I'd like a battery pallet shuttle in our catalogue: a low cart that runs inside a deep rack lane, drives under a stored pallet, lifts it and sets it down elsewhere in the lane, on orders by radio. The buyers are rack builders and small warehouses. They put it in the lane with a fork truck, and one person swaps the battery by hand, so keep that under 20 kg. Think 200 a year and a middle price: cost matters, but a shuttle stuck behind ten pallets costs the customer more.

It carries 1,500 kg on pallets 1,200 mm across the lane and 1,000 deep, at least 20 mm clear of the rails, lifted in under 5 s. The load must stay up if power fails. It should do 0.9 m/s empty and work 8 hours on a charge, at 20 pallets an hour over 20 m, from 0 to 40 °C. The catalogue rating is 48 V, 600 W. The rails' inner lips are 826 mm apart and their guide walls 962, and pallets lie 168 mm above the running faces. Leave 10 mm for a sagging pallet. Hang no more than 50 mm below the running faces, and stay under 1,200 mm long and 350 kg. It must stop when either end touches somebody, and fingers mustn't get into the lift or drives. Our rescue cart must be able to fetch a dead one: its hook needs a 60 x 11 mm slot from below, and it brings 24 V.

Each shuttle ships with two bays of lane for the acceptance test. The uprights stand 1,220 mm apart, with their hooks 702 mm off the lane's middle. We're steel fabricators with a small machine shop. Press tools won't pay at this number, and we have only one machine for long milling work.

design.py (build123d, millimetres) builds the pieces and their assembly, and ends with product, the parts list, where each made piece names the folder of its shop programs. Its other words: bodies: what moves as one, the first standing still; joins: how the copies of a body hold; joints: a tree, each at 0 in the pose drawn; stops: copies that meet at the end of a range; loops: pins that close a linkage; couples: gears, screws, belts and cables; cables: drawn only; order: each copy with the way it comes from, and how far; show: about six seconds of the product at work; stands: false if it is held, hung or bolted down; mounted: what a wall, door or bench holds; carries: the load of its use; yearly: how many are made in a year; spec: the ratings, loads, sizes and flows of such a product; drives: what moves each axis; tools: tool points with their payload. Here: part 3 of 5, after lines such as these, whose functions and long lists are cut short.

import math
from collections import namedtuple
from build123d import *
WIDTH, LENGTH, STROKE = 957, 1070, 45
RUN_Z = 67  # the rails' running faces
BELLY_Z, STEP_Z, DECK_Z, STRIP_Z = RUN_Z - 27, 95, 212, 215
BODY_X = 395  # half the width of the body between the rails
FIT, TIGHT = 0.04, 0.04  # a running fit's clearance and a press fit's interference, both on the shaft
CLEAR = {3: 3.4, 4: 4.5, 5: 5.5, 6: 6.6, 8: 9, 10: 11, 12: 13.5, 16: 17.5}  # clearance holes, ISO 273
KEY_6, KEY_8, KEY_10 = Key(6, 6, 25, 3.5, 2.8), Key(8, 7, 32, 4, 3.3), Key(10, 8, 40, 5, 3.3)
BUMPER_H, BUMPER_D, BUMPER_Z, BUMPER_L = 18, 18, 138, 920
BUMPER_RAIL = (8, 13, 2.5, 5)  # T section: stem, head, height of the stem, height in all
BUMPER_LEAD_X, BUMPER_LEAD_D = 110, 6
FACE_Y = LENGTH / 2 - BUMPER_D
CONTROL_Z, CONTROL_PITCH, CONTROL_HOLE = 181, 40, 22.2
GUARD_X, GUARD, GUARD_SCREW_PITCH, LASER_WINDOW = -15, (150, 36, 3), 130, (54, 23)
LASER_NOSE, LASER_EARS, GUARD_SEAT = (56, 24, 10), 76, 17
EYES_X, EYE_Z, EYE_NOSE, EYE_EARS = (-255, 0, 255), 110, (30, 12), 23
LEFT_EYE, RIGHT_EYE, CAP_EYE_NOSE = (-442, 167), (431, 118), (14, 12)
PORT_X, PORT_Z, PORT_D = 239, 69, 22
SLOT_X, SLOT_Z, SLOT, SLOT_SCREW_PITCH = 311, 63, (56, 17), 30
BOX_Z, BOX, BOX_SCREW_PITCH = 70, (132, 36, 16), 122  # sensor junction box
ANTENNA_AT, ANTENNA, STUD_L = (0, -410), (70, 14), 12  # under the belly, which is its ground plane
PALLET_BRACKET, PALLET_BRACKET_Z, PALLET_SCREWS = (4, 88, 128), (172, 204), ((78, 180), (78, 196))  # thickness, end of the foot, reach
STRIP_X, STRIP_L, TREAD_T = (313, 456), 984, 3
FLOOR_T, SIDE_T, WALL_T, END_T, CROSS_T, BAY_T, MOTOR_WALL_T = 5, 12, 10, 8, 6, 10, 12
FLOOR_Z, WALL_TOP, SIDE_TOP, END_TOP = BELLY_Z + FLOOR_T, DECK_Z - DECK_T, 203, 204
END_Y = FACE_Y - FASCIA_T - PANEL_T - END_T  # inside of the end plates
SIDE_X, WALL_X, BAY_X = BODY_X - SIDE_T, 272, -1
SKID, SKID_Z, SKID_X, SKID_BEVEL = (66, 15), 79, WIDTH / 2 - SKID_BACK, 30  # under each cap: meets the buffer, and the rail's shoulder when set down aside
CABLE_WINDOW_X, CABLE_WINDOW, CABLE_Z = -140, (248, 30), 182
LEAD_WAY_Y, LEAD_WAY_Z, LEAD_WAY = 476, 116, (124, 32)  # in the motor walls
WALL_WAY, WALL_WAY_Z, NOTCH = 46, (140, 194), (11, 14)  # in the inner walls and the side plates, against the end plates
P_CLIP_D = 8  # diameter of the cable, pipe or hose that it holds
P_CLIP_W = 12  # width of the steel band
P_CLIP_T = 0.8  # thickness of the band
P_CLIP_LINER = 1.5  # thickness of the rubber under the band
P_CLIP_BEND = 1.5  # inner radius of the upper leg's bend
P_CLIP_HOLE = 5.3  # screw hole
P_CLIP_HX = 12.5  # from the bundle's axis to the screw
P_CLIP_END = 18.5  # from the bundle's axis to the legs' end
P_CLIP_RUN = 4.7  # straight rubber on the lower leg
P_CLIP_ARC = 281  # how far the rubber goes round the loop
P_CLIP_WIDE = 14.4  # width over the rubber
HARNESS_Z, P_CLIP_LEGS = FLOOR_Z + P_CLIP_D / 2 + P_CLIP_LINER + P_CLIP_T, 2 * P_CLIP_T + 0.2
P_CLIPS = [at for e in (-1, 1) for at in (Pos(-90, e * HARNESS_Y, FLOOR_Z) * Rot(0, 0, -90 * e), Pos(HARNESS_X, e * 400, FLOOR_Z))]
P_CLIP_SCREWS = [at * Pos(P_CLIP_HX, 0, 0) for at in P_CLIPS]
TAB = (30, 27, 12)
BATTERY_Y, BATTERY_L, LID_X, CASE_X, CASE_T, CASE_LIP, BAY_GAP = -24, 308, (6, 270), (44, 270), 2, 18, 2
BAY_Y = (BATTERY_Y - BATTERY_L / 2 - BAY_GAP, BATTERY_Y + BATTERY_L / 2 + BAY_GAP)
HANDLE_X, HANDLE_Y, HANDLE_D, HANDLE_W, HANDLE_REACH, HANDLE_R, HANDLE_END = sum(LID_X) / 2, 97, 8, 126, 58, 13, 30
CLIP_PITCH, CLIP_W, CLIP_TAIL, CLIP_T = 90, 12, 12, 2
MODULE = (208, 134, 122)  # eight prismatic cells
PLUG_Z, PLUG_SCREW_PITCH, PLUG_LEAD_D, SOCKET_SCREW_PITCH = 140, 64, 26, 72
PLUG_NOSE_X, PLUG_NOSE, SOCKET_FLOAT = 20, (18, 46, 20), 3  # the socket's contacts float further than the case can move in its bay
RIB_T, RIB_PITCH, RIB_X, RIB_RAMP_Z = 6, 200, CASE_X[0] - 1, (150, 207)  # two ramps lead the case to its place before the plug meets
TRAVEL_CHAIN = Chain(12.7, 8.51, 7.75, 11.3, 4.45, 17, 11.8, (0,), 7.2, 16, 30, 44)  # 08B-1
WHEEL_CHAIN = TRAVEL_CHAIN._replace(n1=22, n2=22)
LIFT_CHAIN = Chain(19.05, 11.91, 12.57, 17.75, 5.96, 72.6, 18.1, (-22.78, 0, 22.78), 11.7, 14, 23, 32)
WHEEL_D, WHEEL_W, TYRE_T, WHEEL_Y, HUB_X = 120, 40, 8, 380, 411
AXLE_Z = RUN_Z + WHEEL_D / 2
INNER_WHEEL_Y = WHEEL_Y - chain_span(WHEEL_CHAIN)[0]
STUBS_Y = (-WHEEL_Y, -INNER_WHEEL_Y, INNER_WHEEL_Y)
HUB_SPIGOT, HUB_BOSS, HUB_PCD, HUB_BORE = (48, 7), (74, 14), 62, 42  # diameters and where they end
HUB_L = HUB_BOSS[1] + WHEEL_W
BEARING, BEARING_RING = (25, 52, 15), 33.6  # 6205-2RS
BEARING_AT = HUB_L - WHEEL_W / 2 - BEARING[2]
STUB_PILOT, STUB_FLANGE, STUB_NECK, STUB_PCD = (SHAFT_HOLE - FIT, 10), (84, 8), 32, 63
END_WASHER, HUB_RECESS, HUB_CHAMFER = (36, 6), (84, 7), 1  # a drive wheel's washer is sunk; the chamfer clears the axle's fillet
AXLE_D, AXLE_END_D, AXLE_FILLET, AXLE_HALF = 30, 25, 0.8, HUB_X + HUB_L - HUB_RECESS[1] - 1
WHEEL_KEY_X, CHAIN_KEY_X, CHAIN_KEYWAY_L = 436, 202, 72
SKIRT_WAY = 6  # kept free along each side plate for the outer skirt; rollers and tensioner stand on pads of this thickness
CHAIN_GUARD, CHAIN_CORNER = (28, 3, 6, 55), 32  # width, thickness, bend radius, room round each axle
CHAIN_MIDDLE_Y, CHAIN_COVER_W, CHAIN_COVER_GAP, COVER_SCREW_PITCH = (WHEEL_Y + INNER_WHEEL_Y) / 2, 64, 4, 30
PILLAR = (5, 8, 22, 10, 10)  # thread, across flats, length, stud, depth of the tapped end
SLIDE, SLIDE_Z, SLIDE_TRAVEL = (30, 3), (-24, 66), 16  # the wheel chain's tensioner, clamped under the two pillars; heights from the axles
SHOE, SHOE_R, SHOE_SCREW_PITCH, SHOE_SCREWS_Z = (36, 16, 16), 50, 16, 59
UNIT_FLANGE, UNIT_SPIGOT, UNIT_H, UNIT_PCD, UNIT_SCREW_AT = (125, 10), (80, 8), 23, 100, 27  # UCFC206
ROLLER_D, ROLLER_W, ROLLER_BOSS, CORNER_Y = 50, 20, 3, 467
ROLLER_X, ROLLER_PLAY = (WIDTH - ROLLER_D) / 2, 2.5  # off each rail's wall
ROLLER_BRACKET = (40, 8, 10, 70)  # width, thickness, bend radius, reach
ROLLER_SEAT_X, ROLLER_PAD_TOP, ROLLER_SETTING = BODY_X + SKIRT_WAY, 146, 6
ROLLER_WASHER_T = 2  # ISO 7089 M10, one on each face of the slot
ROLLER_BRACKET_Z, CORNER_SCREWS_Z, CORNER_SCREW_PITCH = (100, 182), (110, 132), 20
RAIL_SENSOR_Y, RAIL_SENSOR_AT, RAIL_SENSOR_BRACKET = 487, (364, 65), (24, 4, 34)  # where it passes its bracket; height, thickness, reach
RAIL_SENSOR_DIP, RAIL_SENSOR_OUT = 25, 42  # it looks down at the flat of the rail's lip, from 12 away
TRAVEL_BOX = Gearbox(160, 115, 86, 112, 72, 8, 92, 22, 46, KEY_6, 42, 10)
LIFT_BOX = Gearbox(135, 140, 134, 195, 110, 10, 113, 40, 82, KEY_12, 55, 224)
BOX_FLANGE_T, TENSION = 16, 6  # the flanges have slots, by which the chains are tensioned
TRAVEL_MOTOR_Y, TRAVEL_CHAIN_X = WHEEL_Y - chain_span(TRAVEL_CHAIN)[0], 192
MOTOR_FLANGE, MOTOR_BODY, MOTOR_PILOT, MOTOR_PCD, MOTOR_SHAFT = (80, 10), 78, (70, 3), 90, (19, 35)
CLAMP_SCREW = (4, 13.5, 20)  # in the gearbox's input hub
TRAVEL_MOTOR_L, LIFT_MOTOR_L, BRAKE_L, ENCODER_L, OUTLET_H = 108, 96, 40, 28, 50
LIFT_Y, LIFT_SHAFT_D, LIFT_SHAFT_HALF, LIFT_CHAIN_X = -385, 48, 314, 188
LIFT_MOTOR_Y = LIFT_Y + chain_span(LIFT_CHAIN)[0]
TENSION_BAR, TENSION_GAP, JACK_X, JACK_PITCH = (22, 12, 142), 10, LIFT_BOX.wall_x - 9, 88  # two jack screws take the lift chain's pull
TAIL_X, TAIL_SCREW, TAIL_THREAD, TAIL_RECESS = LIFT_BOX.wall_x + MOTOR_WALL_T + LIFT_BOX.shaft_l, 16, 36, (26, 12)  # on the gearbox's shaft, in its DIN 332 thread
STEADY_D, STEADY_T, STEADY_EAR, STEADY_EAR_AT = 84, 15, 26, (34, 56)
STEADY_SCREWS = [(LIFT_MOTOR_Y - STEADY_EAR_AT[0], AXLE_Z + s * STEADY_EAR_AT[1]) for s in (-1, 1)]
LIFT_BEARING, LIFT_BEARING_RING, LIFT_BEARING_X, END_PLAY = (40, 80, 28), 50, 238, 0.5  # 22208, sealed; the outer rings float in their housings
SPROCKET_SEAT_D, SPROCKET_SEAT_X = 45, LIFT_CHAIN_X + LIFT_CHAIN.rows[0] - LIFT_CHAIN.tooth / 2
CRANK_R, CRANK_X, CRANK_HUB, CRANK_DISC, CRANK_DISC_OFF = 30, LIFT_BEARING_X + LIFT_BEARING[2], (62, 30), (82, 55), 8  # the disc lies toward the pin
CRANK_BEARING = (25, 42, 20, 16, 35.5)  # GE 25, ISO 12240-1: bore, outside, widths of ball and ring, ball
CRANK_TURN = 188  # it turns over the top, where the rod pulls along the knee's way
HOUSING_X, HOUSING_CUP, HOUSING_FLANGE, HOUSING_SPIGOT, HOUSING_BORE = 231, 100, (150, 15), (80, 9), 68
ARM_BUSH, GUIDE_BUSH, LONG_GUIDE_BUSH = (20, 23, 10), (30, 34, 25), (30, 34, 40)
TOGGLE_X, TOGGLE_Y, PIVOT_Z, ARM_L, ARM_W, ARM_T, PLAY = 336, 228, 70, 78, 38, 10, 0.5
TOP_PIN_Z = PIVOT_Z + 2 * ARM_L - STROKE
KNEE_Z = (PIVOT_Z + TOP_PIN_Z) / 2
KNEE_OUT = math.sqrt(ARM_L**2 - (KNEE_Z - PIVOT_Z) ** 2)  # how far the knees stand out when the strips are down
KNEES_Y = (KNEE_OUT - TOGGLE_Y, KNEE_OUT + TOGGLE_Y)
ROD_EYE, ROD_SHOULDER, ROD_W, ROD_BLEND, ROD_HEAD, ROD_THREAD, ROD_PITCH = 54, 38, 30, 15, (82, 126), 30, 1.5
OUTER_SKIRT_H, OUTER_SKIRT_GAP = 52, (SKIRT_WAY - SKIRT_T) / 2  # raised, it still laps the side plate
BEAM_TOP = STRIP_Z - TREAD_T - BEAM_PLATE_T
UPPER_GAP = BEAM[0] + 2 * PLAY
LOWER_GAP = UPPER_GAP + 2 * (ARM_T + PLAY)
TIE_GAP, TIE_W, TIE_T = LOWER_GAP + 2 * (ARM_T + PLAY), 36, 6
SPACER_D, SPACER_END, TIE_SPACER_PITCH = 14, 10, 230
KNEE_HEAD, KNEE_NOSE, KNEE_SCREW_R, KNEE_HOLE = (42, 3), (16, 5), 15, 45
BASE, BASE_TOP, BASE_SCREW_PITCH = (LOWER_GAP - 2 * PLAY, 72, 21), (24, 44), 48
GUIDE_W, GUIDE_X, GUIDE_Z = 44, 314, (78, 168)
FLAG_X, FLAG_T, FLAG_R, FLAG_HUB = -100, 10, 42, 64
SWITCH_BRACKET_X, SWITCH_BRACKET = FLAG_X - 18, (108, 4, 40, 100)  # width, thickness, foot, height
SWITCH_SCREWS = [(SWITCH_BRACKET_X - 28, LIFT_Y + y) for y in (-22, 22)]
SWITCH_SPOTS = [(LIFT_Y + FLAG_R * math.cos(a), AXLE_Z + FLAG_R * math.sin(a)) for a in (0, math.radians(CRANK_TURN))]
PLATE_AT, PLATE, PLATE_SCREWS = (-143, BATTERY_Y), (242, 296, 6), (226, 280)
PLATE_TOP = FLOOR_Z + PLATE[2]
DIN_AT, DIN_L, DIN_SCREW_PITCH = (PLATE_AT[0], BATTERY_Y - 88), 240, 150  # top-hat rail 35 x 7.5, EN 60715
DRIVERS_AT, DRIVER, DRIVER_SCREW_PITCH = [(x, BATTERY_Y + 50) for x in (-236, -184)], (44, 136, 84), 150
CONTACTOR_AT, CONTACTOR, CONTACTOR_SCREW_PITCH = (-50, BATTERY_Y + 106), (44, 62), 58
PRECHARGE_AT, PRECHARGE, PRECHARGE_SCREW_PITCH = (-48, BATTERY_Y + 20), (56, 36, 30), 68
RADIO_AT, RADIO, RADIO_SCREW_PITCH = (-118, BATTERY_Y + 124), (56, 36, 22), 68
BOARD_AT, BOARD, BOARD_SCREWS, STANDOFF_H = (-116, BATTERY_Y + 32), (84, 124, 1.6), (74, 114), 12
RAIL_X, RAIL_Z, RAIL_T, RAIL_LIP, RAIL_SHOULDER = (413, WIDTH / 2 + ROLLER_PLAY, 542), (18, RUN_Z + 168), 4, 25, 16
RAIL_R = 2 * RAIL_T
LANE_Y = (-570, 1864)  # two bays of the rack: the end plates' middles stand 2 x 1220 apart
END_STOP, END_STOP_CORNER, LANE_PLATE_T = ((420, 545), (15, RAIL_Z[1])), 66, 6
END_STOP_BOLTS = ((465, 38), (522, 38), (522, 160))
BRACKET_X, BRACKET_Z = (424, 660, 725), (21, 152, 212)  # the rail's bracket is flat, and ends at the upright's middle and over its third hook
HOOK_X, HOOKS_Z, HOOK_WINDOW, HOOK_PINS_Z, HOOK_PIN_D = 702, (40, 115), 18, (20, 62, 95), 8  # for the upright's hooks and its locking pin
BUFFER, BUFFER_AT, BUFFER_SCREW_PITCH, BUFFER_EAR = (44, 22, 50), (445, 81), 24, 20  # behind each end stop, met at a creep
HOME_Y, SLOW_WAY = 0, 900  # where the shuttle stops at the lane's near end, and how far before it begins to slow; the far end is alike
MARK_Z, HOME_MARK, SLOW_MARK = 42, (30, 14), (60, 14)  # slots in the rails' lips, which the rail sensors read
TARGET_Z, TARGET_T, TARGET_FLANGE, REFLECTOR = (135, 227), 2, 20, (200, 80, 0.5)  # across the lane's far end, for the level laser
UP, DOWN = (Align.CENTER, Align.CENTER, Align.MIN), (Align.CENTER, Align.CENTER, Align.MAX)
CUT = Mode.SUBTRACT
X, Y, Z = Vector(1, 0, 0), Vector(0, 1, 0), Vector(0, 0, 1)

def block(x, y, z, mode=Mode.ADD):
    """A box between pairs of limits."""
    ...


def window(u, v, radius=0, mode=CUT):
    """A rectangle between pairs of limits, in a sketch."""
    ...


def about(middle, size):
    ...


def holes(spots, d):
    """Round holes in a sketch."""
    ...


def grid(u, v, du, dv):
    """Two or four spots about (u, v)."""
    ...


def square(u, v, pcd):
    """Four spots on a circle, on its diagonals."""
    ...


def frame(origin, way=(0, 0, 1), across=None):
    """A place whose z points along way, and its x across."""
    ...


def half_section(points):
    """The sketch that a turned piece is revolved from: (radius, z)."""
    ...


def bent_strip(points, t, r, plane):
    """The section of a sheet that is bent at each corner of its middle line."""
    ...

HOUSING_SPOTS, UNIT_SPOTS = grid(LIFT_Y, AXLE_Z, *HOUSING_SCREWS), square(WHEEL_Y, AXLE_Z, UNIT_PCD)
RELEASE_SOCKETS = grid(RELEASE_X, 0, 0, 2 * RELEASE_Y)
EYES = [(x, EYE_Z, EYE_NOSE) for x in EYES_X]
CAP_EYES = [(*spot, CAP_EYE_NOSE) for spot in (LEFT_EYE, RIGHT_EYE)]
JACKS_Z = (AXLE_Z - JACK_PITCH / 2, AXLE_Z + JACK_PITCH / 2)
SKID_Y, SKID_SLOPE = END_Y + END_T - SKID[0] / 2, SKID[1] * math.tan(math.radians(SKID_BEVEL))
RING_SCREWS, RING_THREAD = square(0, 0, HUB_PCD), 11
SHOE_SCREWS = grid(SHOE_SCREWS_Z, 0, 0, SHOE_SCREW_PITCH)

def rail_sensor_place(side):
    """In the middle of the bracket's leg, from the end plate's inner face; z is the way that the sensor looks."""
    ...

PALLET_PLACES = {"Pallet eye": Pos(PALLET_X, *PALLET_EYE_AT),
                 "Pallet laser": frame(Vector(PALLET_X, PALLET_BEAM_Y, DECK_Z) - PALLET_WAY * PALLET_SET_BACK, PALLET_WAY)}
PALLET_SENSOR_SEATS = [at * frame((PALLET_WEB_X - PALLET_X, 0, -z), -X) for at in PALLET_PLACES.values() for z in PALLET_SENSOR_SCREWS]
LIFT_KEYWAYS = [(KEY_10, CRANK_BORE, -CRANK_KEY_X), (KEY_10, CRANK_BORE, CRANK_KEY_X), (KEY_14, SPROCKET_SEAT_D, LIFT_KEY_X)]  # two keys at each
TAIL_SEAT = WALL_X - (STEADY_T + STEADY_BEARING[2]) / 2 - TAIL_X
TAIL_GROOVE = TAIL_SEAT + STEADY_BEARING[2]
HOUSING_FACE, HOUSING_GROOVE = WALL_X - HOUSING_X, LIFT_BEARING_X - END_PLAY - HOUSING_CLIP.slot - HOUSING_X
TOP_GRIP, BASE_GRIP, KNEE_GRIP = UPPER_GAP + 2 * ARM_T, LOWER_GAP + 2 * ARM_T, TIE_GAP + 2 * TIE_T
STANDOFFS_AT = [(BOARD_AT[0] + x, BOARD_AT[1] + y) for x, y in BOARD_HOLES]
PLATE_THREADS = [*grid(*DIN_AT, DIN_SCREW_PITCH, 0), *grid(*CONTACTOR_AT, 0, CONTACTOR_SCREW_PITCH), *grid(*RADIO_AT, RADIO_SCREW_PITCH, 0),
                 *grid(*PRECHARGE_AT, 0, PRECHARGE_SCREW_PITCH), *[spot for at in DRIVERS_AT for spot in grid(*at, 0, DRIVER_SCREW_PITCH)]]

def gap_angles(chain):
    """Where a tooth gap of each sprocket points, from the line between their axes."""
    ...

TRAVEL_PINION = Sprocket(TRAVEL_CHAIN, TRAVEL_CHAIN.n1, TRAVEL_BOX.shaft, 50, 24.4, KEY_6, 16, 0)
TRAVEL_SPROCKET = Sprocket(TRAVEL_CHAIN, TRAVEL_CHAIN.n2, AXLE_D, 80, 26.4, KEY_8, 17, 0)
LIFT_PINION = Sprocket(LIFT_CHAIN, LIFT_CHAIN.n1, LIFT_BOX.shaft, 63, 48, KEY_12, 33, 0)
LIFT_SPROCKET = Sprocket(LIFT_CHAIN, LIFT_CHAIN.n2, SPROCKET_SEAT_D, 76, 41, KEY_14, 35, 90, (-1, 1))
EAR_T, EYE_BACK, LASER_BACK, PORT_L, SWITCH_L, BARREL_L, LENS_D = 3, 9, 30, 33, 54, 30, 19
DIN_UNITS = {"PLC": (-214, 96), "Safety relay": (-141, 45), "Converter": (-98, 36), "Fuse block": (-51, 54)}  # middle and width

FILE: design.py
def make_p_clip_band():
    r, b = P_CLIP_D / 2 + P_CLIP_LINER + P_CLIP_T / 2, P_CLIP_BEND + P_CLIP_T / 2  # to the middle of the band: the loop, the upper leg's bend
    zl, zu = r + P_CLIP_T / 2, 1.5 * P_CLIP_T + 0.2
    fall = math.asin((zl - zu - b) / (r + b))
    xb = (r + b) * math.cos(fall)
    deg = math.degrees(fall)
    with BuildPart() as band:
        with BuildLine(Plane.XZ) as path:
            Line((P_CLIP_END, P_CLIP_T / 2), (0, P_CLIP_T / 2))
            CenterArc((0, zl), r, -90, -270 - deg)
            CenterArc((xb, zu + b), b, 180 - deg, 90 + deg)
            Line((xb, zu), (P_CLIP_END, zu))
        with BuildSketch(Plane(origin=(P_CLIP_END, 0, P_CLIP_T / 2), x_dir=(0, 1, 0), z_dir=(-1, 0, 0))):
            Rectangle(P_CLIP_W, P_CLIP_T)
        sweep(path=path.line)
        with Locations((P_CLIP_HX, 0)):
            Cylinder(P_CLIP_HOLE / 2, 10, mode=Mode.SUBTRACT)
        fillet(band.edges().filter_by(Axis.Z).group_by(Axis.X)[-1], 0.4 * P_CLIP_W)  # the legs' rounded ends
    return band.part


def make_p_clip_liner():
    r = P_CLIP_D / 2 + P_CLIP_LINER  # the band's inside
    zl = r + P_CLIP_T
    with BuildPart() as liner:
        with BuildSketch(Plane.YZ) as channel:  # a channel that grips the band's edges
            with Locations((0, (P_CLIP_T + P_CLIP_LINER - 0.8) / 2)):
                Rectangle(P_CLIP_WIDE, P_CLIP_T + P_CLIP_LINER + 0.8)
            with Locations((0, P_CLIP_T / 2)):
                Rectangle(P_CLIP_W + 0.1, P_CLIP_T + 0.1, mode=Mode.SUBTRACT)
            with Locations((0, -0.5)):
                Rectangle(P_CLIP_W - 4, 1.2, mode=Mode.SUBTRACT)
        extrude(amount=P_CLIP_RUN)
        revolve(channel.sketch, axis=Axis((0, 0, zl), (0, 1, 0)), revolution_arc=P_CLIP_ARC)
        split(bisect_by=Plane.XY)  # the screw presses the lips flat on the face below
    return liner.part


def make_blanking_plug():
    """Its four fingers catch behind the side plate."""
    r, head, catch = KNEE_HOLE / 2 - 0.1, KNEE_HOLE / 2 + 2, -SIDE_T - 0.3
    with BuildPart() as stopper:
        revolve(half_section([(0, 1.5), (head, 1.5), (head, 0), (r, 0), (r, catch), (r + 0.8, catch), (r - 0.4, catch - 1.5),
                              (r - 1.2, catch - 1.5), (r - 1.2, 0), (0, 0)]), Axis.Z)
        with Locations(Pos(0, 0, -1), Pos(0, 0, -1) * Rot(0, 0, 90)):
            Box(2 * head, 12, 2 * SIDE_T, align=DOWN, mode=CUT)
    return stopper.part


def make_cable_bush():
    """Lines the way of the bumper's lead, from behind the end plate to the face of the bumper's rail."""
    with BuildPart() as bush:
        Cylinder(BUMPER_LEAD_D / 2 + 2, 1.5, align=DOWN)
        Cylinder(BUMPER_LEAD_D / 2, END_T, align=UP)
        Cylinder(BUMPER_LEAD_D / 2 - 0.3, FACE_Y - END_Y + BUMPER_RAIL[3], align=UP)
        Hole(2)
    return bush.part


def make_cell_module():
    length, w, h = MODULE
    with BuildPart() as module:
        Box(length, w, h, align=UP)
        with GridLocations(length / 8, 0, 7, 1):  # the joints between the cells
            with Locations((0, 0, h)):
                Box(1, w, 6, mode=CUT)
        with Locations((0, 0, h)):  # bus bars, and a pole at each end
            with Locations((0, w / 2 - 16)), GridLocations(length / 4, 0, 4, 1):
                Box(length / 4 - 10, 18, 4, align=UP)
            with Locations((0, 16 - w / 2)), GridLocations(length / 4, 0, 3, 1):
                Box(length / 4 - 10, 18, 4, align=UP)
            with Locations(*grid(0, 16 - w / 2, length * 7 / 8, 0)):
                Box(16, 18, 12, align=UP)
    return module.part


BMS = (120, 60, 18)


def make_battery_manager():
    with BuildPart() as manager:
        Box(*BMS, align=UP)
        fillet(manager.edges().filter_by(Axis.Z), 3)
    return manager.part


PLUG_X = (10, CASE_X[0])


def make_battery_plug():
    with BuildPart() as plug:
        block(PLUG_X, about(0, PLUG_SCREW_PITCH + 14), (0, 56))
        with Locations((PLUG_NOSE_X, 0, 0)):
            Box(*PLUG_NOSE, align=DOWN)
        chamfer(plug.edges().group_by(Axis.Z)[0], 3)
        with Locations(*[frame((PLUG_X[1], y, 42), (1, 0, 0)) for y in about(0, PLUG_SCREW_PITCH)]):
            Hole(2, 12)
    return plug.part


INSERT = (PLUG_NOSE[0] + 7, PLUG_NOSE[1] + 7, PLUG_NOSE[2] + 10)


def make_battery_socket():
    with BuildPart() as socket:
        block((BAY_X, RIB_X - 3), about(0, SOCKET_SCREW_PITCH + 14), (-40, -1))
        with Locations((PLUG_NOSE_X, 0, 0)):
            Box(INSERT[0] + 2 * SOCKET_FLOAT, INSERT[1] + 2 * SOCKET_FLOAT, INSERT[2], align=DOWN, mode=CUT)
        with Locations(*[frame((BAY_X, y, -24), (-1, 0, 0)) for y in about(0, SOCKET_SCREW_PITCH)]):
            Hole(3, 15)
    return socket.part


def make_socket_insert():
    """Holds the contacts, and follows the plug."""
    with BuildPart() as insert:
        block(about(PLUG_NOSE_X, INSERT[0]), about(0, INSERT[1]), (-INSERT[2], -1))
        with Locations((PLUG_NOSE_X, 0, 0)):
            Box(PLUG_NOSE[0] + 1, PLUG_NOSE[1] + 1, PLUG_NOSE[2] + 2, align=DOWN, mode=CUT)
        chamfer(insert.faces().sort_by(Axis.Z)[-1].inner_wires()[0].edges(), 2)
    return insert.part


def make_handle_clip():
    r = HANDLE_D / 2 + 0.1
    with BuildPart() as clip:
        with BuildSketch(Plane.YZ):
            with Locations((0, r)):
                Circle(r + CLIP_T)
            window((0, CLIP_TAIL + 5), (0, CLIP_T), mode=Mode.ADD)
            window((-r - CLIP_T, r + CLIP_T), (0, r), mode=Mode.ADD)
            window(about(0, 20), (-2 * CLIP_T, 0))
            holes([(0, r)], 2 * r)
            window((-r, r), (0, r))
        extrude(amount=CLIP_W / 2, both=True)
        with Locations((0, CLIP_TAIL, CLIP_T)):
            Hole(CLEAR[4] / 2, CLIP_T)
    return clip.part


# ================================================================ the rack's lane, which the shuttle runs in
def rail_line():
    """Middle line of the section: inner lip, running face, guide wall, shoulder, the pallets' face, outer lip."""
    lip, wall, wing = RAIL_X[0] + RAIL_T / 2, RAIL_X[1] + RAIL_T / 2, RAIL_X[2] - RAIL_T / 2
    run, top = RUN_Z - RAIL_T / 2, RAIL_Z[1] - RAIL_T / 2
    return [(lip, RAIL_Z[0]), (lip, run), (wall, run), (wall, top - RAIL_SHOULDER), (wall + RAIL_SHOULDER, top), (wing, top), (wing, RAIL_Z[1] - RAIL_LIP)]


def make_rail():
    home = sum(LANE_Y) / 2 - HOME_Y + RAIL_SENSOR_Y
    with BuildPart() as rail:
        extrude(bent_strip(rail_line(), RAIL_T, RAIL_R, Plane.XZ), amount=(LANE_Y[1] - LANE_Y[0]) / 2, both=True)
        with BuildSketch(Plane.YZ.offset(RAIL_X[0])):
            for y, mark in ((home, HOME_MARK), (home - SLOW_WAY, SLOW_MARK)):
                with Locations((-y, MARK_Z), (y, MARK_Z)):
                    SlotOverall(*mark)
        extrude(amount=RAIL_T, mode=CUT)
    return rail.part


BUFFER_SCREWS = grid(BUFFER_AT[0], BUFFER_AT[1] + BUFFER_EAR, BUFFER_SCREW_PITCH, 0)


def hook_holes():
    """Where a plate hangs on its upright, in its sketch."""
    for z in HOOKS_Z:
        window(about(HOOK_X, HOOK_WINDOW), about(z, HOOK_WINDOW), 1)
    holes([(HOOK_X, z) for z in HOOK_PINS_Z], HOOK_PIN_D)


def make_rail_bracket():
    """Behind the end stop it backs the rail's whole section, and is welded along all of it."""
    (inner, outer, upright), (low, heel, top), ((_, stop), (foot, face)) = BRACKET_X, BRACKET_Z, END_STOP
    toe = [(inner, RUN_Z), (RAIL_X[0], RUN_Z), (RAIL_X[0], foot)]  # out to the rail's lip
    with BuildPart() as bracket:
        with BuildSketch(Plane.XZ):
            Polygon(*toe, (stop, foot), (stop, low), (outer, low), (outer, 0), (upright, 0), (upright, heel), (outer, heel), (stop + 25, top),
                    (stop, top), (stop, face), (inner + END_STOP_CORNER, face), (inner, face - END_STOP_CORNER), align=None)
            holes(END_STOP_BOLTS, CLEAR[10])
            holes(BUFFER_SCREWS, 5)
            hook_holes()
        extrude(amount=LANE_PLATE_T / 2, both=True)
    return bracket.part


def make_rail_support():
    """On the middle upright: it follows the rail's underside from lip to lip, and is welded along all of it."""
    (_, outer, upright), heel, line = BRACKET_X, BRACKET_Z[1], rail_line()
    with BuildPart() as support:
        with BuildSketch(Plane.XZ):
            with BuildLine():
                FilletPolyline(*line, radius=RAIL_R + RAIL_T / 2)
                Polyline(line[0], (outer, RAIL_Z[0]), (outer, 0), (upright, 0), (upright, heel), (outer, heel), line[-1])
            make_face()
            hook_holes()
        extrude(amount=LANE_PLATE_T / 2, both=True)
        extrude(bent_strip(line, RAIL_T, RAIL_R, Plane.XZ), amount=LANE_PLATE_T, both=True, mode=CUT)
    return support.part


def make_lane_target():
    """A channel under the far end stops' upper bolts; its flanges point out of the lane."""
    low, top = TARGET_Z[0] + TARGET_T / 2, TARGET_Z[1] - TARGET_T / 2
    middle = [(TARGET_FLANGE, low), (TARGET_T / 2, low), (TARGET_T / 2, top), (TARGET_FLANGE, top)]
    x, z = END_STOP_BOLTS[-1]
    with BuildPart() as target:
        extrude(bent_strip(middle, TARGET_T, TARGET_T, Plane.YZ), amount=END_STOP[0][1], both=True)
        with BuildSketch(Plane.XZ):
            with Locations((-x, z), (x, z)):
                SlotCenterToCenter(6, CLEAR[10])
        extrude(amount=-TARGET_T, mode=CUT)
    return target.part


def make_reflector():
    with BuildPart() as foil:
        Box(*REFLECTOR, align=UP)
    return foil.part


def make_buffer():
    """A block bonded on a steel plate, whose ear lies on +y."""
    with BuildPart() as buffer:
        Box(*BUFFER, align=UP)
        fillet(buffer.edges().filter_by(Axis.Z), 3)
        with BuildSketch():
            window(about(0, BUFFER[0]), (0, BUFFER_EAR + 8), 3, mode=Mode.ADD)
            holes(grid(0, BUFFER_EAR, BUFFER_SCREW_PITCH, 0), CLEAR[5])
        extrude(amount=EAR_T)
    return buffer.part


def make_end_stop():
    with BuildPart() as plate:
        with BuildSketch(Plane.XZ) as face:
            window(*END_STOP, mode=Mode.ADD)
            chamfer(face.vertices().group_by(Axis.Y)[-1].sort_by(Axis.X)[0], END_STOP_CORNER)
            holes(END_STOP_BOLTS, CLEAR[10])
        extrude(amount=LANE_PLATE_T / 2, both=True)
    return plate.part


# ================================================================ where the copies stand, what they move with, and how they go in
PLACES, BODIES, JOINS, JOINTS, LOOPS, COUPLES, STOPS = {}, {"rack": [], "chassis": []}, [], [], [], [], []
SIDES = {-1: "left", 1: "right"}
ENDS = {-1: Location(), 1: Rot(0, 0, 180)}  # the far end is the near one, turned round


def put(name, *places, on="chassis"):
    """Notes copies of a piece and gives their names."""
    there = PLACES.setdefault(name, [])
    names = [f"{name}-{len(there) + k + 1}" for k in range(len(places))]
    there += places
    BODIES.setdefault(on, []).extend(names)
    return names


def join(these, those, how):
    JOINS.extend([a, b, how] for a in these for b in those)


def hinge(name, at, axis=X, on="chassis", **more):
    JOINTS.append({"name": name, "type": "hinge", "on": on, "moves": name, "at": list(at), "axis": list(axis), **more})


def step(copies, way=Z, travel=250, **more):
    return {"put": copies, "from": list(way), "travel": travel, **more}


def moves(copies, *path, **more):
    return {"put": copies, "path": [list(p) for p in path], **more}

def group(name, *steps):
    return {"group": name, "steps": list(steps)}


def first(copies):
    return {"put": copies}


def facing(x, y, z):
    """On the near end, looking out of it."""
    return frame((x, y, z), -Y)


def across(x, y, z, side=1, up=Z):
    """Along an axle."""
    return frame((x, y, z), X * side, up)


def key_place(shaft, key, d, z):
    return shaft * frame((d / 2 - key.shaft, 0, z), X, Z)


def radial(place, tip, length, z, angle=0):
    """A set screw whose tip stands at that radius."""
    return place * Rot(0, 0, angle) * frame((tip + length, 0, z), X)


def key_top(key, d):
    return d / 2 - key.shaft + key.h


def floor_screws(seats, length):
    """On their washers they end flush with the belly."""
    return [step(put("Washer M5", *seats), Z, 10), step(put(f"Button screw M5x{length}, thread lock", *[at * Pos(0, 0, 1) for at in seats]), Z, 20)]


def lay_frame():
    floor = put("Floor plate", Pos(0, 0, BELLY_Z))
    cross = put("Cross wall", Pos(0, BAY_Y[0] - CROSS_T, 0), Pos(0, BAY_Y[1], 0))
    inner = put("Inner wall", Pos(-WALL_X - WALL_T, 0, 0), Pos(WALL_X, 0, 0))
    bay = put("Bay wall", Pos(BAY_X, 0, 0))
    motor = put("Lift motor wall", Pos(LIFT_BOX.wall_x, 0, 0)) + put("Travel motor wall", Pos(TRAVEL_BOX.wall_x, 0, 0))
    ribs = put("Battery rib", *[Pos(0, y, 0) for y in about(BATTERY_Y, RIB_PITCH)])
    ends = put("End plate", *[end * Pos(0, -END_Y - END_T, 0) for end in ENDS.values()])
    sides = put("Side plate", Pos(-BODY_X, 0, 0), Pos(SIDE_X, 0, 0))
    tabs = put("Deck tab", *[end * Pos(0, -END_Y, WALL_TOP - TAB[2]) for end in ENDS.values()])
    join(floor, cross + inner + bay + motor + ribs + ends + sides, "weld")
    join(bay, ribs, "weld")
    bar = put("Tension bar", Pos(0, LIFT_MOTOR_Y - LIFT_BOX.flange / 2 - TENSION_GAP, 0))
    join(bar, floor + motor[:1], "weld")
    join(cross, inner + bay, "weld")
    join(ends, inner + sides, "weld")
    for k in (0, 1):
        join([motor[k]], [cross[k], ends[k]], "weld")
        join([tabs[k]], [ends[k]], "weld")
    guards = [[put(f"{SIDES[s * e].title()} chain guard", Pos(s * (BODY_X + CHAIN_GUARD[0] / 2), y, AXLE_Z) * ENDS[-e])[0]
               for e, y in zip(ENDS, (INNER_WHEEL_Y, WHEEL_Y))] + put("Tensioner pad", across(s * BODY_X, CHAIN_MIDDLE_Y, AXLE_Z, s)) for s in SIDES]
    skids = [put("Skid", *[Pos(0, e * SKID_Y, SKID_Z) * ENDS[-s] for e in ENDS]) for s in SIDES]
    for k in (0, 1):
        join(guards[k] + skids[k], [sides[k]], "weld"), join([skids[0][k], skids[1][k]], [ends[k]], "weld")  # dressed flush behind the lower panel
    grommets = put("Grommet", *[facing(CABLE_WINDOW_X, y, CABLE_Z) for y in (BAY_Y[0] - CROSS_T / 2, BAY_Y[1] + CROSS_T / 2)])
    linings = put("Motor wall grommet", *[across(box.wall_x + MOTOR_WALL_T / 2, e * LEAD_WAY_Y, LEAD_WAY_Z) for e, box in zip(ENDS, (LIFT_BOX, TRAVEL_BOX))])
    trims = [put("Edge trim", *[Pos(s * (WALL_X + WALL_T / 2), e * (END_Y - WALL_WAY / 2 + 3), WALL_WAY_Z[0]) for e in ENDS]) for s in SIDES]
    for k in (0, 1):
        join([grommets[k]], [cross[k]], "snap"), join([linings[k]], [motor[k]], "snap"), join(trims[k], [inner[k]], "glue")
    studs = [ANTENNA_AT, *RELEASE_SOCKETS]
    under = [frame((x, y, BELLY_Z), -Z) for x, y in studs]
    return [first(floor), step(cross), step(bay), step(ribs), step(inner), step(motor), step(bar), step(ends),
            step(sides), step(tabs), step(skids[0], -X, 40), step(skids[1], X, 40), step(guards[0], -X, 40), step(guards[1], X, 40),
            step(put("Antenna", under[0]) + put("Release socket", *under[1:]), -Z, 30), step(put("Panel nut M16", *[Pos(x, y, FLOOR_Z) for x, y in studs])),
            moves(grommets[:1], Y * 20, Z * 100), moves(grommets[1:], Y * -20, Z * 100), moves(linings, X * 20, Z * 200),
            *[moves(trims[k], Z * 12, X * s * 16, Z * 100) for k, s in enumerate(SIDES)],
            *[step(put("P-clip band", at) + put("P-clip liner", at)) for at in P_CLIPS],
            *floor_screws([at * Pos(0, 0, P_CLIP_LEGS) for at in P_CLIP_SCREWS], 8)]


def lay_sensors(e):
    """What sits behind an end plate."""
    end, inward = ENDS[e], Y * -e
    back = lambda x, z: end * frame((x, EAR_T - END_Y, z), Y)
    steps = []
    for name, eyes in (("Photo sensor", EYES), ("Cap sensor", CAP_EYES)):
        for x, z, nose in eyes:
            at = end * facing(x, -END_Y, z)
            lens = at * Pos(-math.copysign(nose[0] / 6, x) if name == "Photo sensor" else 0, 0, FACE_Y - END_Y - 2)
            steps.append(moves(put(name, at) + put(name + " lens", lens), inward * 45, Z * 150))
    for s in SIDES:
        split = put("Split grommet", end * Pos(s * (SIDE_X + SIDE_T / 2), -END_Y, RIGHT_EYE[1]))
        join(split, [f"Side plate-{1 + (s * e < 0)}"], "snap")
        steps.append(moves(split, X * s * e * 18, Z * 150))
    bush = put("Cable bush", end * facing(BUMPER_LEAD_X, -END_Y, BUMPER_Z))
    join(bush, [f"End plate-{1 + (e > 0)}"], "press")
    steps.append(step(bush, inward, 30))
    steps.append(step(put("Laser sensor", end * facing(GUARD_X, -END_Y, CONTROL_Z)), inward, 80))
    steps.append(step(put("Junction box", end * frame((0, -END_Y, BOX_Z), Y)), inward, 80))
    ears = [s for x, z, _ in EYES + CAP_EYES for s in grid(x, z, 0, EYE_EARS)] + grid(GUARD_X, CONTROL_Z, LASER_EARS, 0) + grid(0, BOX_Z, BOX_SCREW_PITCH, 0)
    steps.append(moves(put("Button screw M4x10, thread lock", *[back(x, z) for x, z in ears]), inward * 45, Z * 200))
    steps.append(step(put("Collision sensor", *[end * facing(s * PORT_X, -END_Y - END_T, PORT_Z) for s in SIDES]), -inward, 60))
    steps.append(step(put("Sensor nut M18", *[end * frame((s * PORT_X, -END_Y, PORT_Z), Y) for s in SIDES]), inward, 40))
    for s in SIDES:
        foot, t = end * Pos(0, -END_Y, 0), RAIL_SENSOR_BRACKET[1]
        at = lambda z: foot * rail_sensor_place(s) * Pos(0, 0, z)
        out, heads = Plane(at(0)).z_dir, [end * facing(x, -END_Y - END_T, SLOT_Z) for x in about(s * SLOT_X, SLOT_SCREW_PITCH)]
        steps += [step(put(f"{SIDES[s].title()} sensor bracket", foot)), step(put("Button screw M8x20, thread lock", *heads), -inward, 30),
                  step(put("Nut M8", *[head * frame((0, 0, -END_T - t), -Z) for head in heads]), inward, 10),
                  moves(put("Sensor nut M12", at(t / 2)), out * 3, inward * 35, Z * 200), step(put("Rail sensor", at(RAIL_SENSOR_OUT)), out, 80),
                  moves(put("Sensor nut M12", at(-t / 2 - 4)), -out * 16, Z * 200)]
    return steps


def lay_pallet_sensors(e):
    """Both go on their bracket at the bench, which is then screwed on from outside."""
    end, name = ENDS[e], f"{'front' if e < 0 else 'rear'} pallet sensors"
    return [group(name, first(put("Pallet bracket", end)), step([put(kind, end * at)[0] for kind, at in PALLET_PLACES.items()], X * -e, 30),
                  step(put("Button screw M3x10, thread lock", *[end * at for at in PALLET_SENSOR_SEATS]), X * e, 20)),
            step([f"@{name}"], Z, 80), step(put("Button screw M4x12, thread lock", *[end * facing(x, -END_Y - END_T, z) for x, z in PALLET_SCREWS]), Y * e, 20)]


def lay_gearmotor(name, box, y, length, pinion, chain_x, draw, tail=()):
    """Servo motor, planetary gearbox and pinion; drawn back so far, they lift out. They hang on two loose screws until
    the chain is tensioned; the second list of steps then adds the other two, and all four are torqued from the motor's side."""
    low, rotor, output = name.lower(), name.lower() + " rotor", name.lower() + " pinion"
    face = across(box.wall_x, y, AXLE_Z)
    flange, wheel = face * Pos(0, 0, -box.length), across(chain_x, y, AXLE_Z)
    gearbox = put(f"{name} gearbox", face) + put(f"{name} gearbox output", face, on=output) + put(f"{name} gearbox input", flange, on=rotor)
    motor = (put(f"{name} motor", flange) + put(f"{name} rotor", flange, on=rotor) + put(f"{name} brake", flange * Pos(0, 0, -length))
             + put(f"{name} encoder", flange * Pos(0, 0, -length - BRAKE_L)))
    join(gearbox[2:], motor[1:2], "clamp")
    pinch = put("Cap screw M4x16, thread lock", flange * frame(CLAMP_SCREW, X), on=rotor)
    hinge(output, (chain_x, y, AXLE_Z))
    hinge(rotor, (box.wall_x - box.length, y, AXLE_Z))
    COUPLES.append({"follows": rotor, "drive": output, "ratio": box.ratio, "between": [gearbox[2], gearbox[1]], "unit": True})
    grub, washer = 10 if pinion.hub / 2 - key_top(box.key, box.shaft) > 10 else 6, box.bolt / 5

    def screws(u):
        steps = []
        for s in (-1, 1):
            seat, way = face * frame((u, s * box.bolt_pitch / 2, -BOX_FLANGE_T), -Z), (X * -box.length, Y * s * -4, Z * 200)
            steps += [moves(put(f"Washer M{box.bolt}", seat), *way), moves(put(f"Cap screw M{box.bolt}x30, nylon patch", seat * Pos(0, 0, washer)), *way)]
        return steps

    return [group(f"{low} gearmotor", first(gearbox), step(motor, -X, 60), step(pinch, Z, 60),
                  step(put("Cap screw M6x20, thread lock", *[flange * frame((u, v, -MOTOR_FLANGE[1]), -Z) for u, v in square(0, 0, MOTOR_PCD)]), -X, 30),
                  step(put(f"Key {box.key.w}x{box.key.length}", key_place(face, box.key, box.shaft, box.key_at), on=output), Z, 20),
                  step(put(f"{name} pinion", wheel, on=output), X, 60),
                  step(put(f"Set screw M6x{grub}, thread lock", radial(wheel, key_top(box.key, box.shaft), grub, pinion.screw_at), on=output), Z, 20), *tail),
            moves([f"@{low} gearmotor"], X * -draw, Z * 200), *screws(-box.bolt_pitch / 2)], screws(box.bolt_pitch / 2)


def wound(copies):
    """A chain is laid round its sprockets, and closed with its connecting link."""
    return {"put": copies, "in_place": "wound"}


TRAVEL_GAPS = [a - 90 for a in gap_angles(TRAVEL_CHAIN)]
LIFT_GAPS = [a + 90 for a in gap_angles(LIFT_CHAIN)]


def lay_drive_axle():
    body, axle, wheel = "drive axle", across(0, WHEEL_Y, AXLE_Z), across(TRAVEL_CHAIN_X, WHEEL_Y, AXLE_Z)
    hinge(body, (0, WHEEL_Y, AXLE_Z))
    steps, grubs = [], []
    for s in SIDES:
        seat = across(s * SIDE_X, WHEEL_Y, AXLE_Z, -s)
        feet = [seat * Pos(u, v, UNIT_FLANGE[1]) for u, v in square(0, 0, UNIT_PCD)]
        steps += [moves(put("Bearing unit", seat) + put("Bearing unit ring", seat, on=body), X * -s * (UNIT_SPIGOT[1] + 2), Z * 200),
                  step(put("Cap screw M10x20, thread lock", *feet), X * -s, 40)]
        grubs += put("Set screw M6x6, thread lock", radial(seat, (AXLE_D - FIT) / 2, 6, UNIT_SCREW_AT), on=body)
    grubs += put("Set screw M6x10, thread lock", radial(wheel, key_top(KEY_8, AXLE_D), 10, TRAVEL_SPROCKET.screw_at), on=body)
    steps += [step(put("Travel sprocket", wheel, on=body)), step(put("Drive axle", axle, on=body), X, 950),
              moves(put("Key 8x32", key_place(axle, KEY_8, AXLE_D, CHAIN_KEY_X), on=body), X * (CHAIN_KEYWAY_L - KEY_8.length), Z * 120), step(grubs, Z, 30)]
    hang, lock = lay_gearmotor("Travel", TRAVEL_BOX, TRAVEL_MOTOR_Y, TRAVEL_MOTOR_L, TRAVEL_PINION, TRAVEL_CHAIN_X, MOTOR_WALL_T + TRAVEL_BOX.shaft_l + 3)
    chain = put("Travel chain", across(TRAVEL_CHAIN_X, TRAVEL_MOTOR_Y, AXLE_Z, up=Y))
    COUPLES.extend([{"follows": body, "drive": "travel", "between": ["Drive tyre-1", "Rail-1"], "friction": True},
                    {"follows": "travel pinion", "drive": body, "between": ["Travel pinion-1", "Travel sprocket-1"], "belt": chain[0]}])
    return [*steps, *hang, wound(chain), *lock]


def lay_wheels(s):
    out, steps, rings = X * s, [], []

    def ring_on(hub, body):
        at = hub * Pos(0, 0, HUB_SPIGOT[1] - WHEEL_CHAIN.tooth / 2)
        rings.extend(put("Wheel sprocket", at, on=body))
        return [step(rings[-1:], -out, 30),
                step(put("Countersunk screw M5x16, thread lock", *[at * frame((u, v, -WHEEL_CHAIN.tooth / 2), -Z) for u, v in RING_SCREWS], on=body), -out, 30)]

    for y, which in zip(STUBS_Y, ("front", "second", "third")):
        body, stub, hub = f"{SIDES[s]} {which} wheel", across(s * BODY_X, y, AXLE_Z, s), across(s * HUB_X, y, AXLE_Z, s)
        hinge(body, (s * (HUB_X + BEARING_AT + BEARING[2]), y, AXLE_Z))
        spindle = put("Stub axle", stub)
        steps += [step(spindle, out, 40),
                  step(put("Countersunk screw M8x20, thread lock", *[stub * Pos(u, v, STUB_FLANGE[1]) for u, v in square(0, 0, STUB_PCD)]), out, 30)]
        centre, tyre = put("Wheel hub", hub, on=body), put("Tyre", hub, on=body)
        join(tyre, centre, "overmould")
        build = [first(centre), step(tyre, out, 60)]
        for k in (0, 1):
            at = hub * Pos(0, 0, BEARING_AT + k * BEARING[2])
            outer = put("Bearing outer ring", at, on=body)
            join(outer, centre, "press")
            build.append(step(outer + put("Bearing inner ring", at), out, 50))
        last = hub * Pos(0, 0, BEARING_AT + 2 * BEARING[2] + 0.05)
        clips = put("Hub circlip", last, on=body), put("Stub circlip", last)
        join(clips[0], centre, "snap"), join(clips[1], spindle, "snap")
        build.append(step(clips[0], out, 20))
        if which == "third":
            build += ring_on(hub, body)
        else:
            COUPLES.append({"follows": body, "drive": "travel", "between": [tyre[0], f"Rail-{1 + (s > 0)}"], "friction": True})
        steps += [group(body, *build), step([f"@{body}"], out, 80), step(clips[1], out, 20)]
    hub, axle = across(s * HUB_X, WHEEL_Y, AXLE_Z, s), "drive axle"
    centre, tyre = put("Drive hub", hub, on=axle), put("Drive tyre", hub, on=axle)
    join(tyre, centre, "overmould")
    steps += [step(put("Key 8x32", key_place(across(0, WHEEL_Y, AXLE_Z), KEY_8, AXLE_END_D, s * WHEEL_KEY_X), on=axle), Z, 30),
              group(f"{SIDES[s]} drive wheel", first(centre), step(tyre, out, 60), *ring_on(hub, axle)), step([f"@{SIDES[s]} drive wheel"], out, 80),
              step(put("End washer", hub * Pos(0, 0, HUB_L - HUB_RECESS[1]), on=axle), out, 20),
              step(put("Bolt M8x20, thread lock", hub * Pos(0, 0, HUB_L - HUB_RECESS[1] + END_WASHER[1]), on=axle), out, 40)]
    chain = put("Wheel chain", across(s * (HUB_X + HUB_SPIGOT[1] - WHEEL_CHAIN.tooth / 2), INNER_WHEEL_Y, AXLE_Z, up=Y))
    COUPLES.append({"follows": f"{SIDES[s]} third wheel", "drive": axle, "between": rings, "belt": chain[0]})
    middle = across(s * (BODY_X + SKIRT_WAY), CHAIN_MIDDLE_Y, AXLE_Z, s)
    face = middle * Pos(0, 0, SLIDE[1])
    feet, heads = [face * Pos(u, 0, 0) for u in about(0, COVER_SCREW_PITCH)], [face * Pos(u, v, SHOE[2]) for u, v in SHOE_SCREWS]
    tensioner = group(f"{SIDES[s]} tensioner", first(put("Chain slide", middle)), step(put("Chain shoe", face), out, 30), step(put("Washer M5", *heads), out, 10),
                      step(put("Button screw M5x20, thread lock", *[at * Pos(0, 0, 1) for at in heads]), out, 40))
    return steps + [tensioner, step([f"@{SIDES[s]} tensioner"], out, 60), wound(chain),
                    step(put("Cover pillar", *feet), out, 80), step(put("Chain cover", face * Pos(0, 0, PILLAR[2])), out, 50),
                    step(put("Button screw M5x10, thread lock", *[at * Pos(0, 0, PILLAR[2] + CHAIN_GUARD[1]) for at in feet]), out, 50)]


def lay_corner(s, e):
    """The guide roller's four screws also hold the guide block, where its post has set it."""
    name, y, out = f"{SIDES[s]} {'front' if e < 0 else 'rear'} roller", e * CORNER_Y, X * s
    (_, t, _, _), top = ROLLER_BRACKET, ROLLER_BRACKET_Z[1]
    seat = Pos(s * ROLLER_X, y, top - t - ROLLER_WASHER_T)
    middle = seat * Pos(0, 0, -ROLLER_BOSS - ROLLER_W / 2)
    hinge(name, middle.position, Z)
    return [group(name, first(put("Roller bracket", Pos(s * ROLLER_SEAT_X, y, 0) * ENDS[-s])), step(put("Washer M10", seat), -Z, 30),
                  step(put("Guide roller", middle, on=name) + put("Guide roller core", middle), out, 80),
                  step(put("Bolt M10x55", middle * frame((0, 0, -ROLLER_BOSS - ROLLER_W / 2), -Z)), -Z, 70),
                  step(put("Washer M10", Pos(s * ROLLER_X, y, top)), Z, 30), step(put("Lock nut M10", Pos(s * ROLLER_X, y, top + ROLLER_WASHER_T)), Z, 30)),
            step(put("Roller pad", Pos(s * BODY_X, y, 0) * ENDS[-s]), out, 100), step([f"@{name}"], out, 100),
            step(put("Cap screw M8x40, thread lock", *[across(s * (ROLLER_SEAT_X + t), v, z, s) for v in about(y, CORNER_SCREW_PITCH) for z in CORNER_SCREWS_Z]), out, 50)]


def lay_rod(s):
    """From the crank to the front knee."""
    x, out, rod = s * TOGGLE_X, X * s, f"{SIDES[s]} rod"
    crank, knee = Vector(x, LIFT_Y + CRANK_R, AXLE_Z), Vector(x, KNEES_Y[0], KNEE_Z)
    along = (knee - crank).normalized()
    eye, end = (frame(at, along, X.cross(along)) for at in (crank, knee))
    clamp = frame(crank + out * CRANK_BEARING[2] / 2, out)
    shank, ring = put("Crank rod", frame(crank, out, along), on=rod), put("Crank bearing ring", eye, on=rod)
    join(ring, shank, "press")
    hinge(rod, crank, on="lift")
    LOOPS.append({"between": [rod, f"{SIDES[s]} tie"], "at": list(knee), "axis": list(X)})
    return [group(f"{rod} end", first(put("Rod end", end, on=rod) + put("Rod end ball", end, on=f"{SIDES[s]} tie")),
                  step(put("Lock nut M20", eye * Pos(0, 0, ROD_HEAD[1]), on=rod), -along, 50)),
            group(rod, first(shank), step(ring + put("Crank bearing ball", eye, on="lift"), out, 30), step([f"@{rod} end"], along, 40)),
            step([f"@{rod}"], out, 40), step(put("End washer", clamp, on="lift"), out, 20),
            step(put("Bolt M8x20, thread lock", clamp * Pos(0, 0, END_WASHER[1]), on="lift"), out, 40)]


def lay_tail():
    """What goes on the lift gearbox's shaft after its pinion."""
    body, at = "lift pinion", lambda x: across(x, LIFT_MOTOR_Y, AXLE_Z, up=Y)
    spindle, inner = put("Tail spindle", at(TAIL_X), on=body), put("Steady bearing inner ring", at(TAIL_X + TAIL_SEAT), on=body)
    clip = put("Tail circlip", at(TAIL_X + TAIL_GROOVE + 0.05), on=body)
    join(inner, spindle, "press"), join(clip, spindle, "snap")
    return [group("tail", first(spindle), step(inner + put("Steady bearing outer ring", at(TAIL_X + TAIL_SEAT)), X, 30), step(clip, X, 20)),
            step(["@tail"], X, 30), step(put("Cap screw M16x40, thread lock", at(TAIL_X + TAIL_RECESS[1]), on=body), X, 90),
            step(put("Steady plate", at(WALL_X - STEADY_T)), X, 40)]


def lay_lift_shaft():
    """Built up at the bench, from its sprocket to its rods, and let down into the walls' slots."""
    body, axle = "lift", across(0, LIFT_Y, AXLE_Z)
    hinge(body, (0, LIFT_Y, AXLE_Z), range=[0, CRANK_TURN])  # from one dead centre to the other; past either it turns on freely
    shaft, wheel, flag = put("Lift shaft", axle, on=body), axle * Pos(0, 0, LIFT_CHAIN_X), across(FLAG_X, LIFT_Y, AXLE_Z, up=Y)

    def keys(key, d, z):
        at = lambda side: key_place(axle * Rot(0, 0, 90 - 90 * side), key, d, z)
        return [moves(put(f"Key {key.w}x{key.length}", at(side), on=body), Z * side * 8, X * math.copysign(60, z), Z * side * 60) for side in (-1, 1)]

    build = [first(shaft), *keys(*LIFT_KEYWAYS[2]), step(put("Lift sprocket", wheel, on=body), X, 170), step(put("Lift flag", flag, on=body), -X, 250),
             step(put("Set screw M6x16, thread lock", radial(wheel, (SPROCKET_SEAT_D - FIT) / 2, 16, LIFT_SPROCKET.screw_at, LIFT_SPROCKET.screw_angle), on=body), -Y, 30),
             step(put("Set screw M6x10, thread lock", radial(flag, LIFT_SHAFT_D / 2, 10, FLAG_T / 2, 90), on=body), Z, 30)]
    screws = []
    for s, keyway in zip(SIDES, LIFT_KEYWAYS):
        at, out = lambda x: across(s * x, LIFT_Y, AXLE_Z, s, Y), X * s
        housing, clip = put("Crank housing", at(HOUSING_X)), put("Housing circlip", at(HOUSING_X + HOUSING_GROOVE + 0.05))
        inner, crank = put("Lift bearing inner ring", at(LIFT_BEARING_X), on=body), put("Crank", at(CRANK_X), on=body)
        join(clip, housing, "snap"), join(inner + crank, shaft, "press")
        build += [group(f"{SIDES[s]} housing", first(housing), step(put("Lift bearing outer ring", at(LIFT_BEARING_X)) + inner, -out, 50), step(clip, -out, 20)),
                  step([f"@{SIDES[s]} housing"], out, 100), *keys(*keyway), step(crank, out, 60), *lay_rod(s)]
        screws.append(moves(put("Cap screw M10x25, thread lock", *[across(s * (WALL_X + WALL_T), y, z, s) for y, z in HOUSING_SPOTS]), out * 26, Y * 6, Z * 200))
    t, chain = SWITCH_BRACKET[1], put("Lift chain", across(LIFT_CHAIN_X, LIFT_MOTOR_Y, AXLE_Z, up=-Y))
    COUPLES.append({"follows": "lift pinion", "drive": body, "between": ["Lift pinion-1", "Lift sprocket-1"], "belt": chain[0]})
    hang, lock = lay_gearmotor("Lift", LIFT_BOX, LIFT_MOTOR_Y, LIFT_MOTOR_L, LIFT_PINION, LIFT_CHAIN_X, MOTOR_WALL_T, lay_tail())
    steady = [across(WALL_X + WALL_T, y, z) for y, z in STEADY_SCREWS]
    return [*hang, step(put("Switch bracket", Pos(SWITCH_BRACKET_X, LIFT_Y, FLOOR_Z))), *floor_screws([Pos(x, y, FLOOR_Z + t) for x, y in SWITCH_SCREWS], 10),
            step(put("Sensor nut M12", *[across(SWITCH_BRACKET_X, y, z) for y, z in SWITCH_SPOTS])),
            step(put("Lift switch", *[across(FLAG_X - 2, y, z) for y, z in SWITCH_SPOTS]), -X, 70),
            step(put("Sensor nut M12", *[across(SWITCH_BRACKET_X - t - 4, y, z) for y, z in SWITCH_SPOTS]), -X, 50),
            group("lift shaft", *build), step(["@lift shaft"]), *screws, wound(chain),
            moves(put("Cap screw M8x25, nylon patch", *[facing(JACK_X, LIFT_MOTOR_Y - LIFT_BOX.flange / 2 - 25, z) for z in JACKS_Z]), Y * -80, Z * 200),
            *lock, step(put("Washer M10", *steady), X, 10), step(put("Cap screw M10x25, nylon patch", *[at * Pos(0, 0, 2) for at in steady]), X, 26)]


def lay_arms(body, a, b, gap, spacer_name):
    """Two arms from a to b, pressed on a spacer."""
    places = [frame((a + b) / 2 + X * x, X, b - a) for x in (-gap / 2 - ARM_T, gap / 2)]
    arms, stay = put("Toggle arm", *places, on=body), put(spacer_name, frame((a + b) / 2, X), on=body)
    bushes = [put("Arm bush", *[p * Pos(u, 0, 0) for u in about(0, ARM_L)], on=body) for p in places]
    join(stay, arms, "press"), join(bushes[0], arms[:1], "press"), join(bushes[1], arms[1:], "press")
    return group(body, first(arms[:1]), step(bushes[0], -X, 20), step(stay, X, 20), step(arms[1:], X, 20), step(bushes[1], X, 20))


def lay_pin(name, at, grip, s, body):
    head = frame(at + X * s * (grip + PLAY) / 2, X * -s)
    pivot, clip = put(name, head, on=body), put("Pin circlip", head * Pos(0, 0, grip + PLAY + 0.05), on=body)
    join(clip, pivot, "snap")
    return [step(pivot, X * s, grip + 30), moves(clip, X * s * -10, Z * -80)]


def lay_base(s, which, y):
    """A toggle's lower arms, pinned on their base; and the base's screws."""
    name, foot = f"{SIDES[s]} {which}", Vector(s * TOGGLE_X, y, PIVOT_Z)
    hinge(f"{name} lower arms", foot)
    return ([lay_arms(f"{name} lower arms", foot, Vector(foot.X, y + KNEE_OUT, KNEE_Z), LOWER_GAP, "Lower spacer"),
             group(f"{name} base", first(put("Toggle base", Pos(foot.X, y, FLOOR_Z))), step([f"@{name} lower arms"], Z, 80), *lay_pin("Base pin", foot, BASE_GRIP, s, "chassis"))],
            step(put("Button screw M10x16, thread lock", *[frame((foot.X, v, BELLY_Z), -Z) for v in about(y, BASE_SCREW_PITCH)]), -Z, 30))


def lay_front_base(s):
    build, screws = lay_base(s, "front", -TOGGLE_Y)
    return [*build, step([f"@{SIDES[s]} front base"]), screws]


def lay_knee_pin(s, e, y):
    head, tie = frame((s * (TOGGLE_X + KNEE_GRIP / 2), y, KNEE_Z), X * -s, Y * -e), f"{SIDES[s]} tie"
    return [step(put("Knee pin", head, on=tie), X * s, KNEE_GRIP + 30),
            step(put("Countersunk screw M4x8, thread lock", head * frame((KNEE_SCREW_R, 0, -KNEE_HEAD[1]), -Z), on=tie), X * s, 30)]


def lay_lift_side(s):
    """A strip is let down with its guide blocks, its tie bars and its whole rear toggle; only the front knee is pinned in the frame."""
    side, x, out = SIDES[s], s * TOGGLE_X, X * s
    strip, tie, hand = f"{side} strip", f"{side} tie", Pos(x, 0, BEAM_TOP) * ENDS[-s]
    JOINTS.append({"name": strip, "type": "slide", "on": "chassis", "moves": strip, "at": [x, 0, GUIDE_Z[1]], "axis": [0, 0, 1], "range": [0, STROKE]})
    beam = put("Lift beam", hand, on=strip)
    skirt = put("Skirt", hand, on=strip) + put("Outer skirt", hand * Pos(BODY_X + OUTER_SKIRT_GAP - TOGGLE_X, 0, 0), on=strip)
    plate = put("Beam plate", hand * Pos(sum(STRIP_X) / 2 - TOGGLE_X, 0, 0), on=strip)
    heads = put("Post head", *[Pos(x, e * CORNER_Y, BEAM_TOP) * ENDS[-e] for e in ENDS], on=strip)
    posts = put("Guide post", *[Pos(x, e * CORNER_Y, 0) for e in ENDS], on=strip)
    join(beam + heads + skirt, plate, "weld"), join(heads, beam, "weld")
    join(skirt[:1], skirt[1:], "weld")  # the outer skirt is set from the post heads in the jig, and welded on its outside only
    rear, rear_screws = lay_base(s, "rear", TOGGLE_Y)
    build = [first(plate), step(beam, -Z, 50), step(heads, -Z, 50), step(skirt[:1], -Z, 50), step(skirt[1:], -Z, 60), step(posts, -Z, 60)]
    hinge(tie, (x, KNEES_Y[0], KNEE_Z), on=f"{side} front lower arms")
    LOOPS.append({"between": [f"{side} rear lower arms", tie], "at": [x, KNEES_Y[1], KNEE_Z], "axis": list(X)})
    for e, which, head, post in zip(ENDS, ("front", "rear"), heads, posts):
        upper, knee, top = f"{side} {which} upper arms", Vector(x, KNEES_Y[e > 0], KNEE_Z), Vector(x, e * TOGGLE_Y, TOP_PIN_Z)
        hinge(upper, knee, on=tie)
        LOOPS.append({"between": [upper, strip], "at": list(top), "axis": list(X)})
        at = Pos(x, e * CORNER_Y, 0)
        guide = put("Guide block", at * ENDS[-s])
        bushes = put("Long guide bush", at * Pos(0, 0, GUIDE_Z[0])) + put("Guide bush", at * Pos(0, 0, GUIDE_Z[1] - GUIDE_BUSH[2]))
        join(bushes, guide, "press"), join([post], [head], "press")
        build += [lay_arms(upper, knee, top, UPPER_GAP, "Upper spacer"), step([f"@{upper}"], -Z, 80), *lay_pin("Top pin", top, TOP_GRIP, -s, strip),
                  group(f"{side} {which} guide", first(guide), step(bushes[:1], -Z, 50), step(bushes[1:], Z, 40)), step([f"@{side} {which} guide"], -Z, 130)]
    bars = put("Tie bar", *[across(x + s * u, KNEE_OUT, KNEE_Z, s, Y) for u in (-TIE_GAP / 2 - TIE_T, TIE_GAP / 2)], on=tie)
    stays = put("Tie spacer", *[across(x, y, KNEE_Z) for y in about(KNEE_OUT, TIE_SPACER_PITCH)], on=tie)
    stopper = put("Blanking plug", across(s * BODY_X, KNEES_Y[0], KNEE_Z, s))
    join(stays, bars, "press"), join(stopper, [f"Side plate-{1 + (s > 0)}"], "snap")
    build += [group(tie, first(bars[:1]), step(stays, out, 20), step(bars[1:], out, 20)), step([f"@{tie}"], -Z, 100),
              *rear, step([f"@{side} rear base"], -Z, 100), *lay_knee_pin(s, 1, KNEES_Y[1])]
    return [group(strip, *build), step([f"@{strip}"]), rear_screws, *lay_knee_pin(s, -1, KNEES_Y[0]), step(stopper, out, 20), *lay_corner(s, -1), *lay_corner(s, 1)]

def lay_electrics():
    on_plate = lambda at, z=0: Pos(*at, PLATE_TOP + z)
    rail = put("DIN rail", on_plate(DIN_AT))
    units = [put(name, on_plate((x, DIN_AT[1])))[0] for name, (x, _) in DIN_UNITS.items()]
    join(units, rail, "snap")
    socket = Pos(0, BATTERY_Y, PLUG_Z)
    return [step(put("Battery socket", socket) + put("Socket insert", socket)),
            step(put("Cap screw M6x20, thread lock", *[frame((BAY_X - BAY_T, y, PLUG_Z - 24), -X) for y in about(BATTERY_Y, SOCKET_SCREW_PITCH)]), -X, 30),
            group("electrics", first(put("Electrical plate", Pos(0, 0, FLOOR_Z))),
                  step(rail + put("Servo driver", *map(on_plate, DRIVERS_AT))
                       + put("Contactor", on_plate(CONTACTOR_AT)) + put("Radio receiver", on_plate(RADIO_AT))
                       + put("Precharge relay", on_plate(PRECHARGE_AT) * Rot(0, 0, 90))),
                  step(put("Button screw M4x6, thread lock", *[on_plate(at, 1) for at in PLATE_THREADS[:2]])
                       + put("Button screw M4x8, nylon patch", *[on_plate(at, EAR_T) for at in PLATE_THREADS[2:]]), Z, 120),
                  step(put("Standoff", *map(on_plate, STANDOFFS_AT)), Z, 30), step(put("Interface board", on_plate(BOARD_AT, STANDOFF_H))),
                  step(put("Button screw M3x6, thread lock", *[on_plate(at, STANDOFF_H + BOARD[2]) for at in STANDOFFS_AT]), Z, 30), step(units)),
            step(["@electrics"]), *floor_screws([on_plate(at) for at in grid(*PLATE_AT, *PLATE_SCREWS)], 12)]
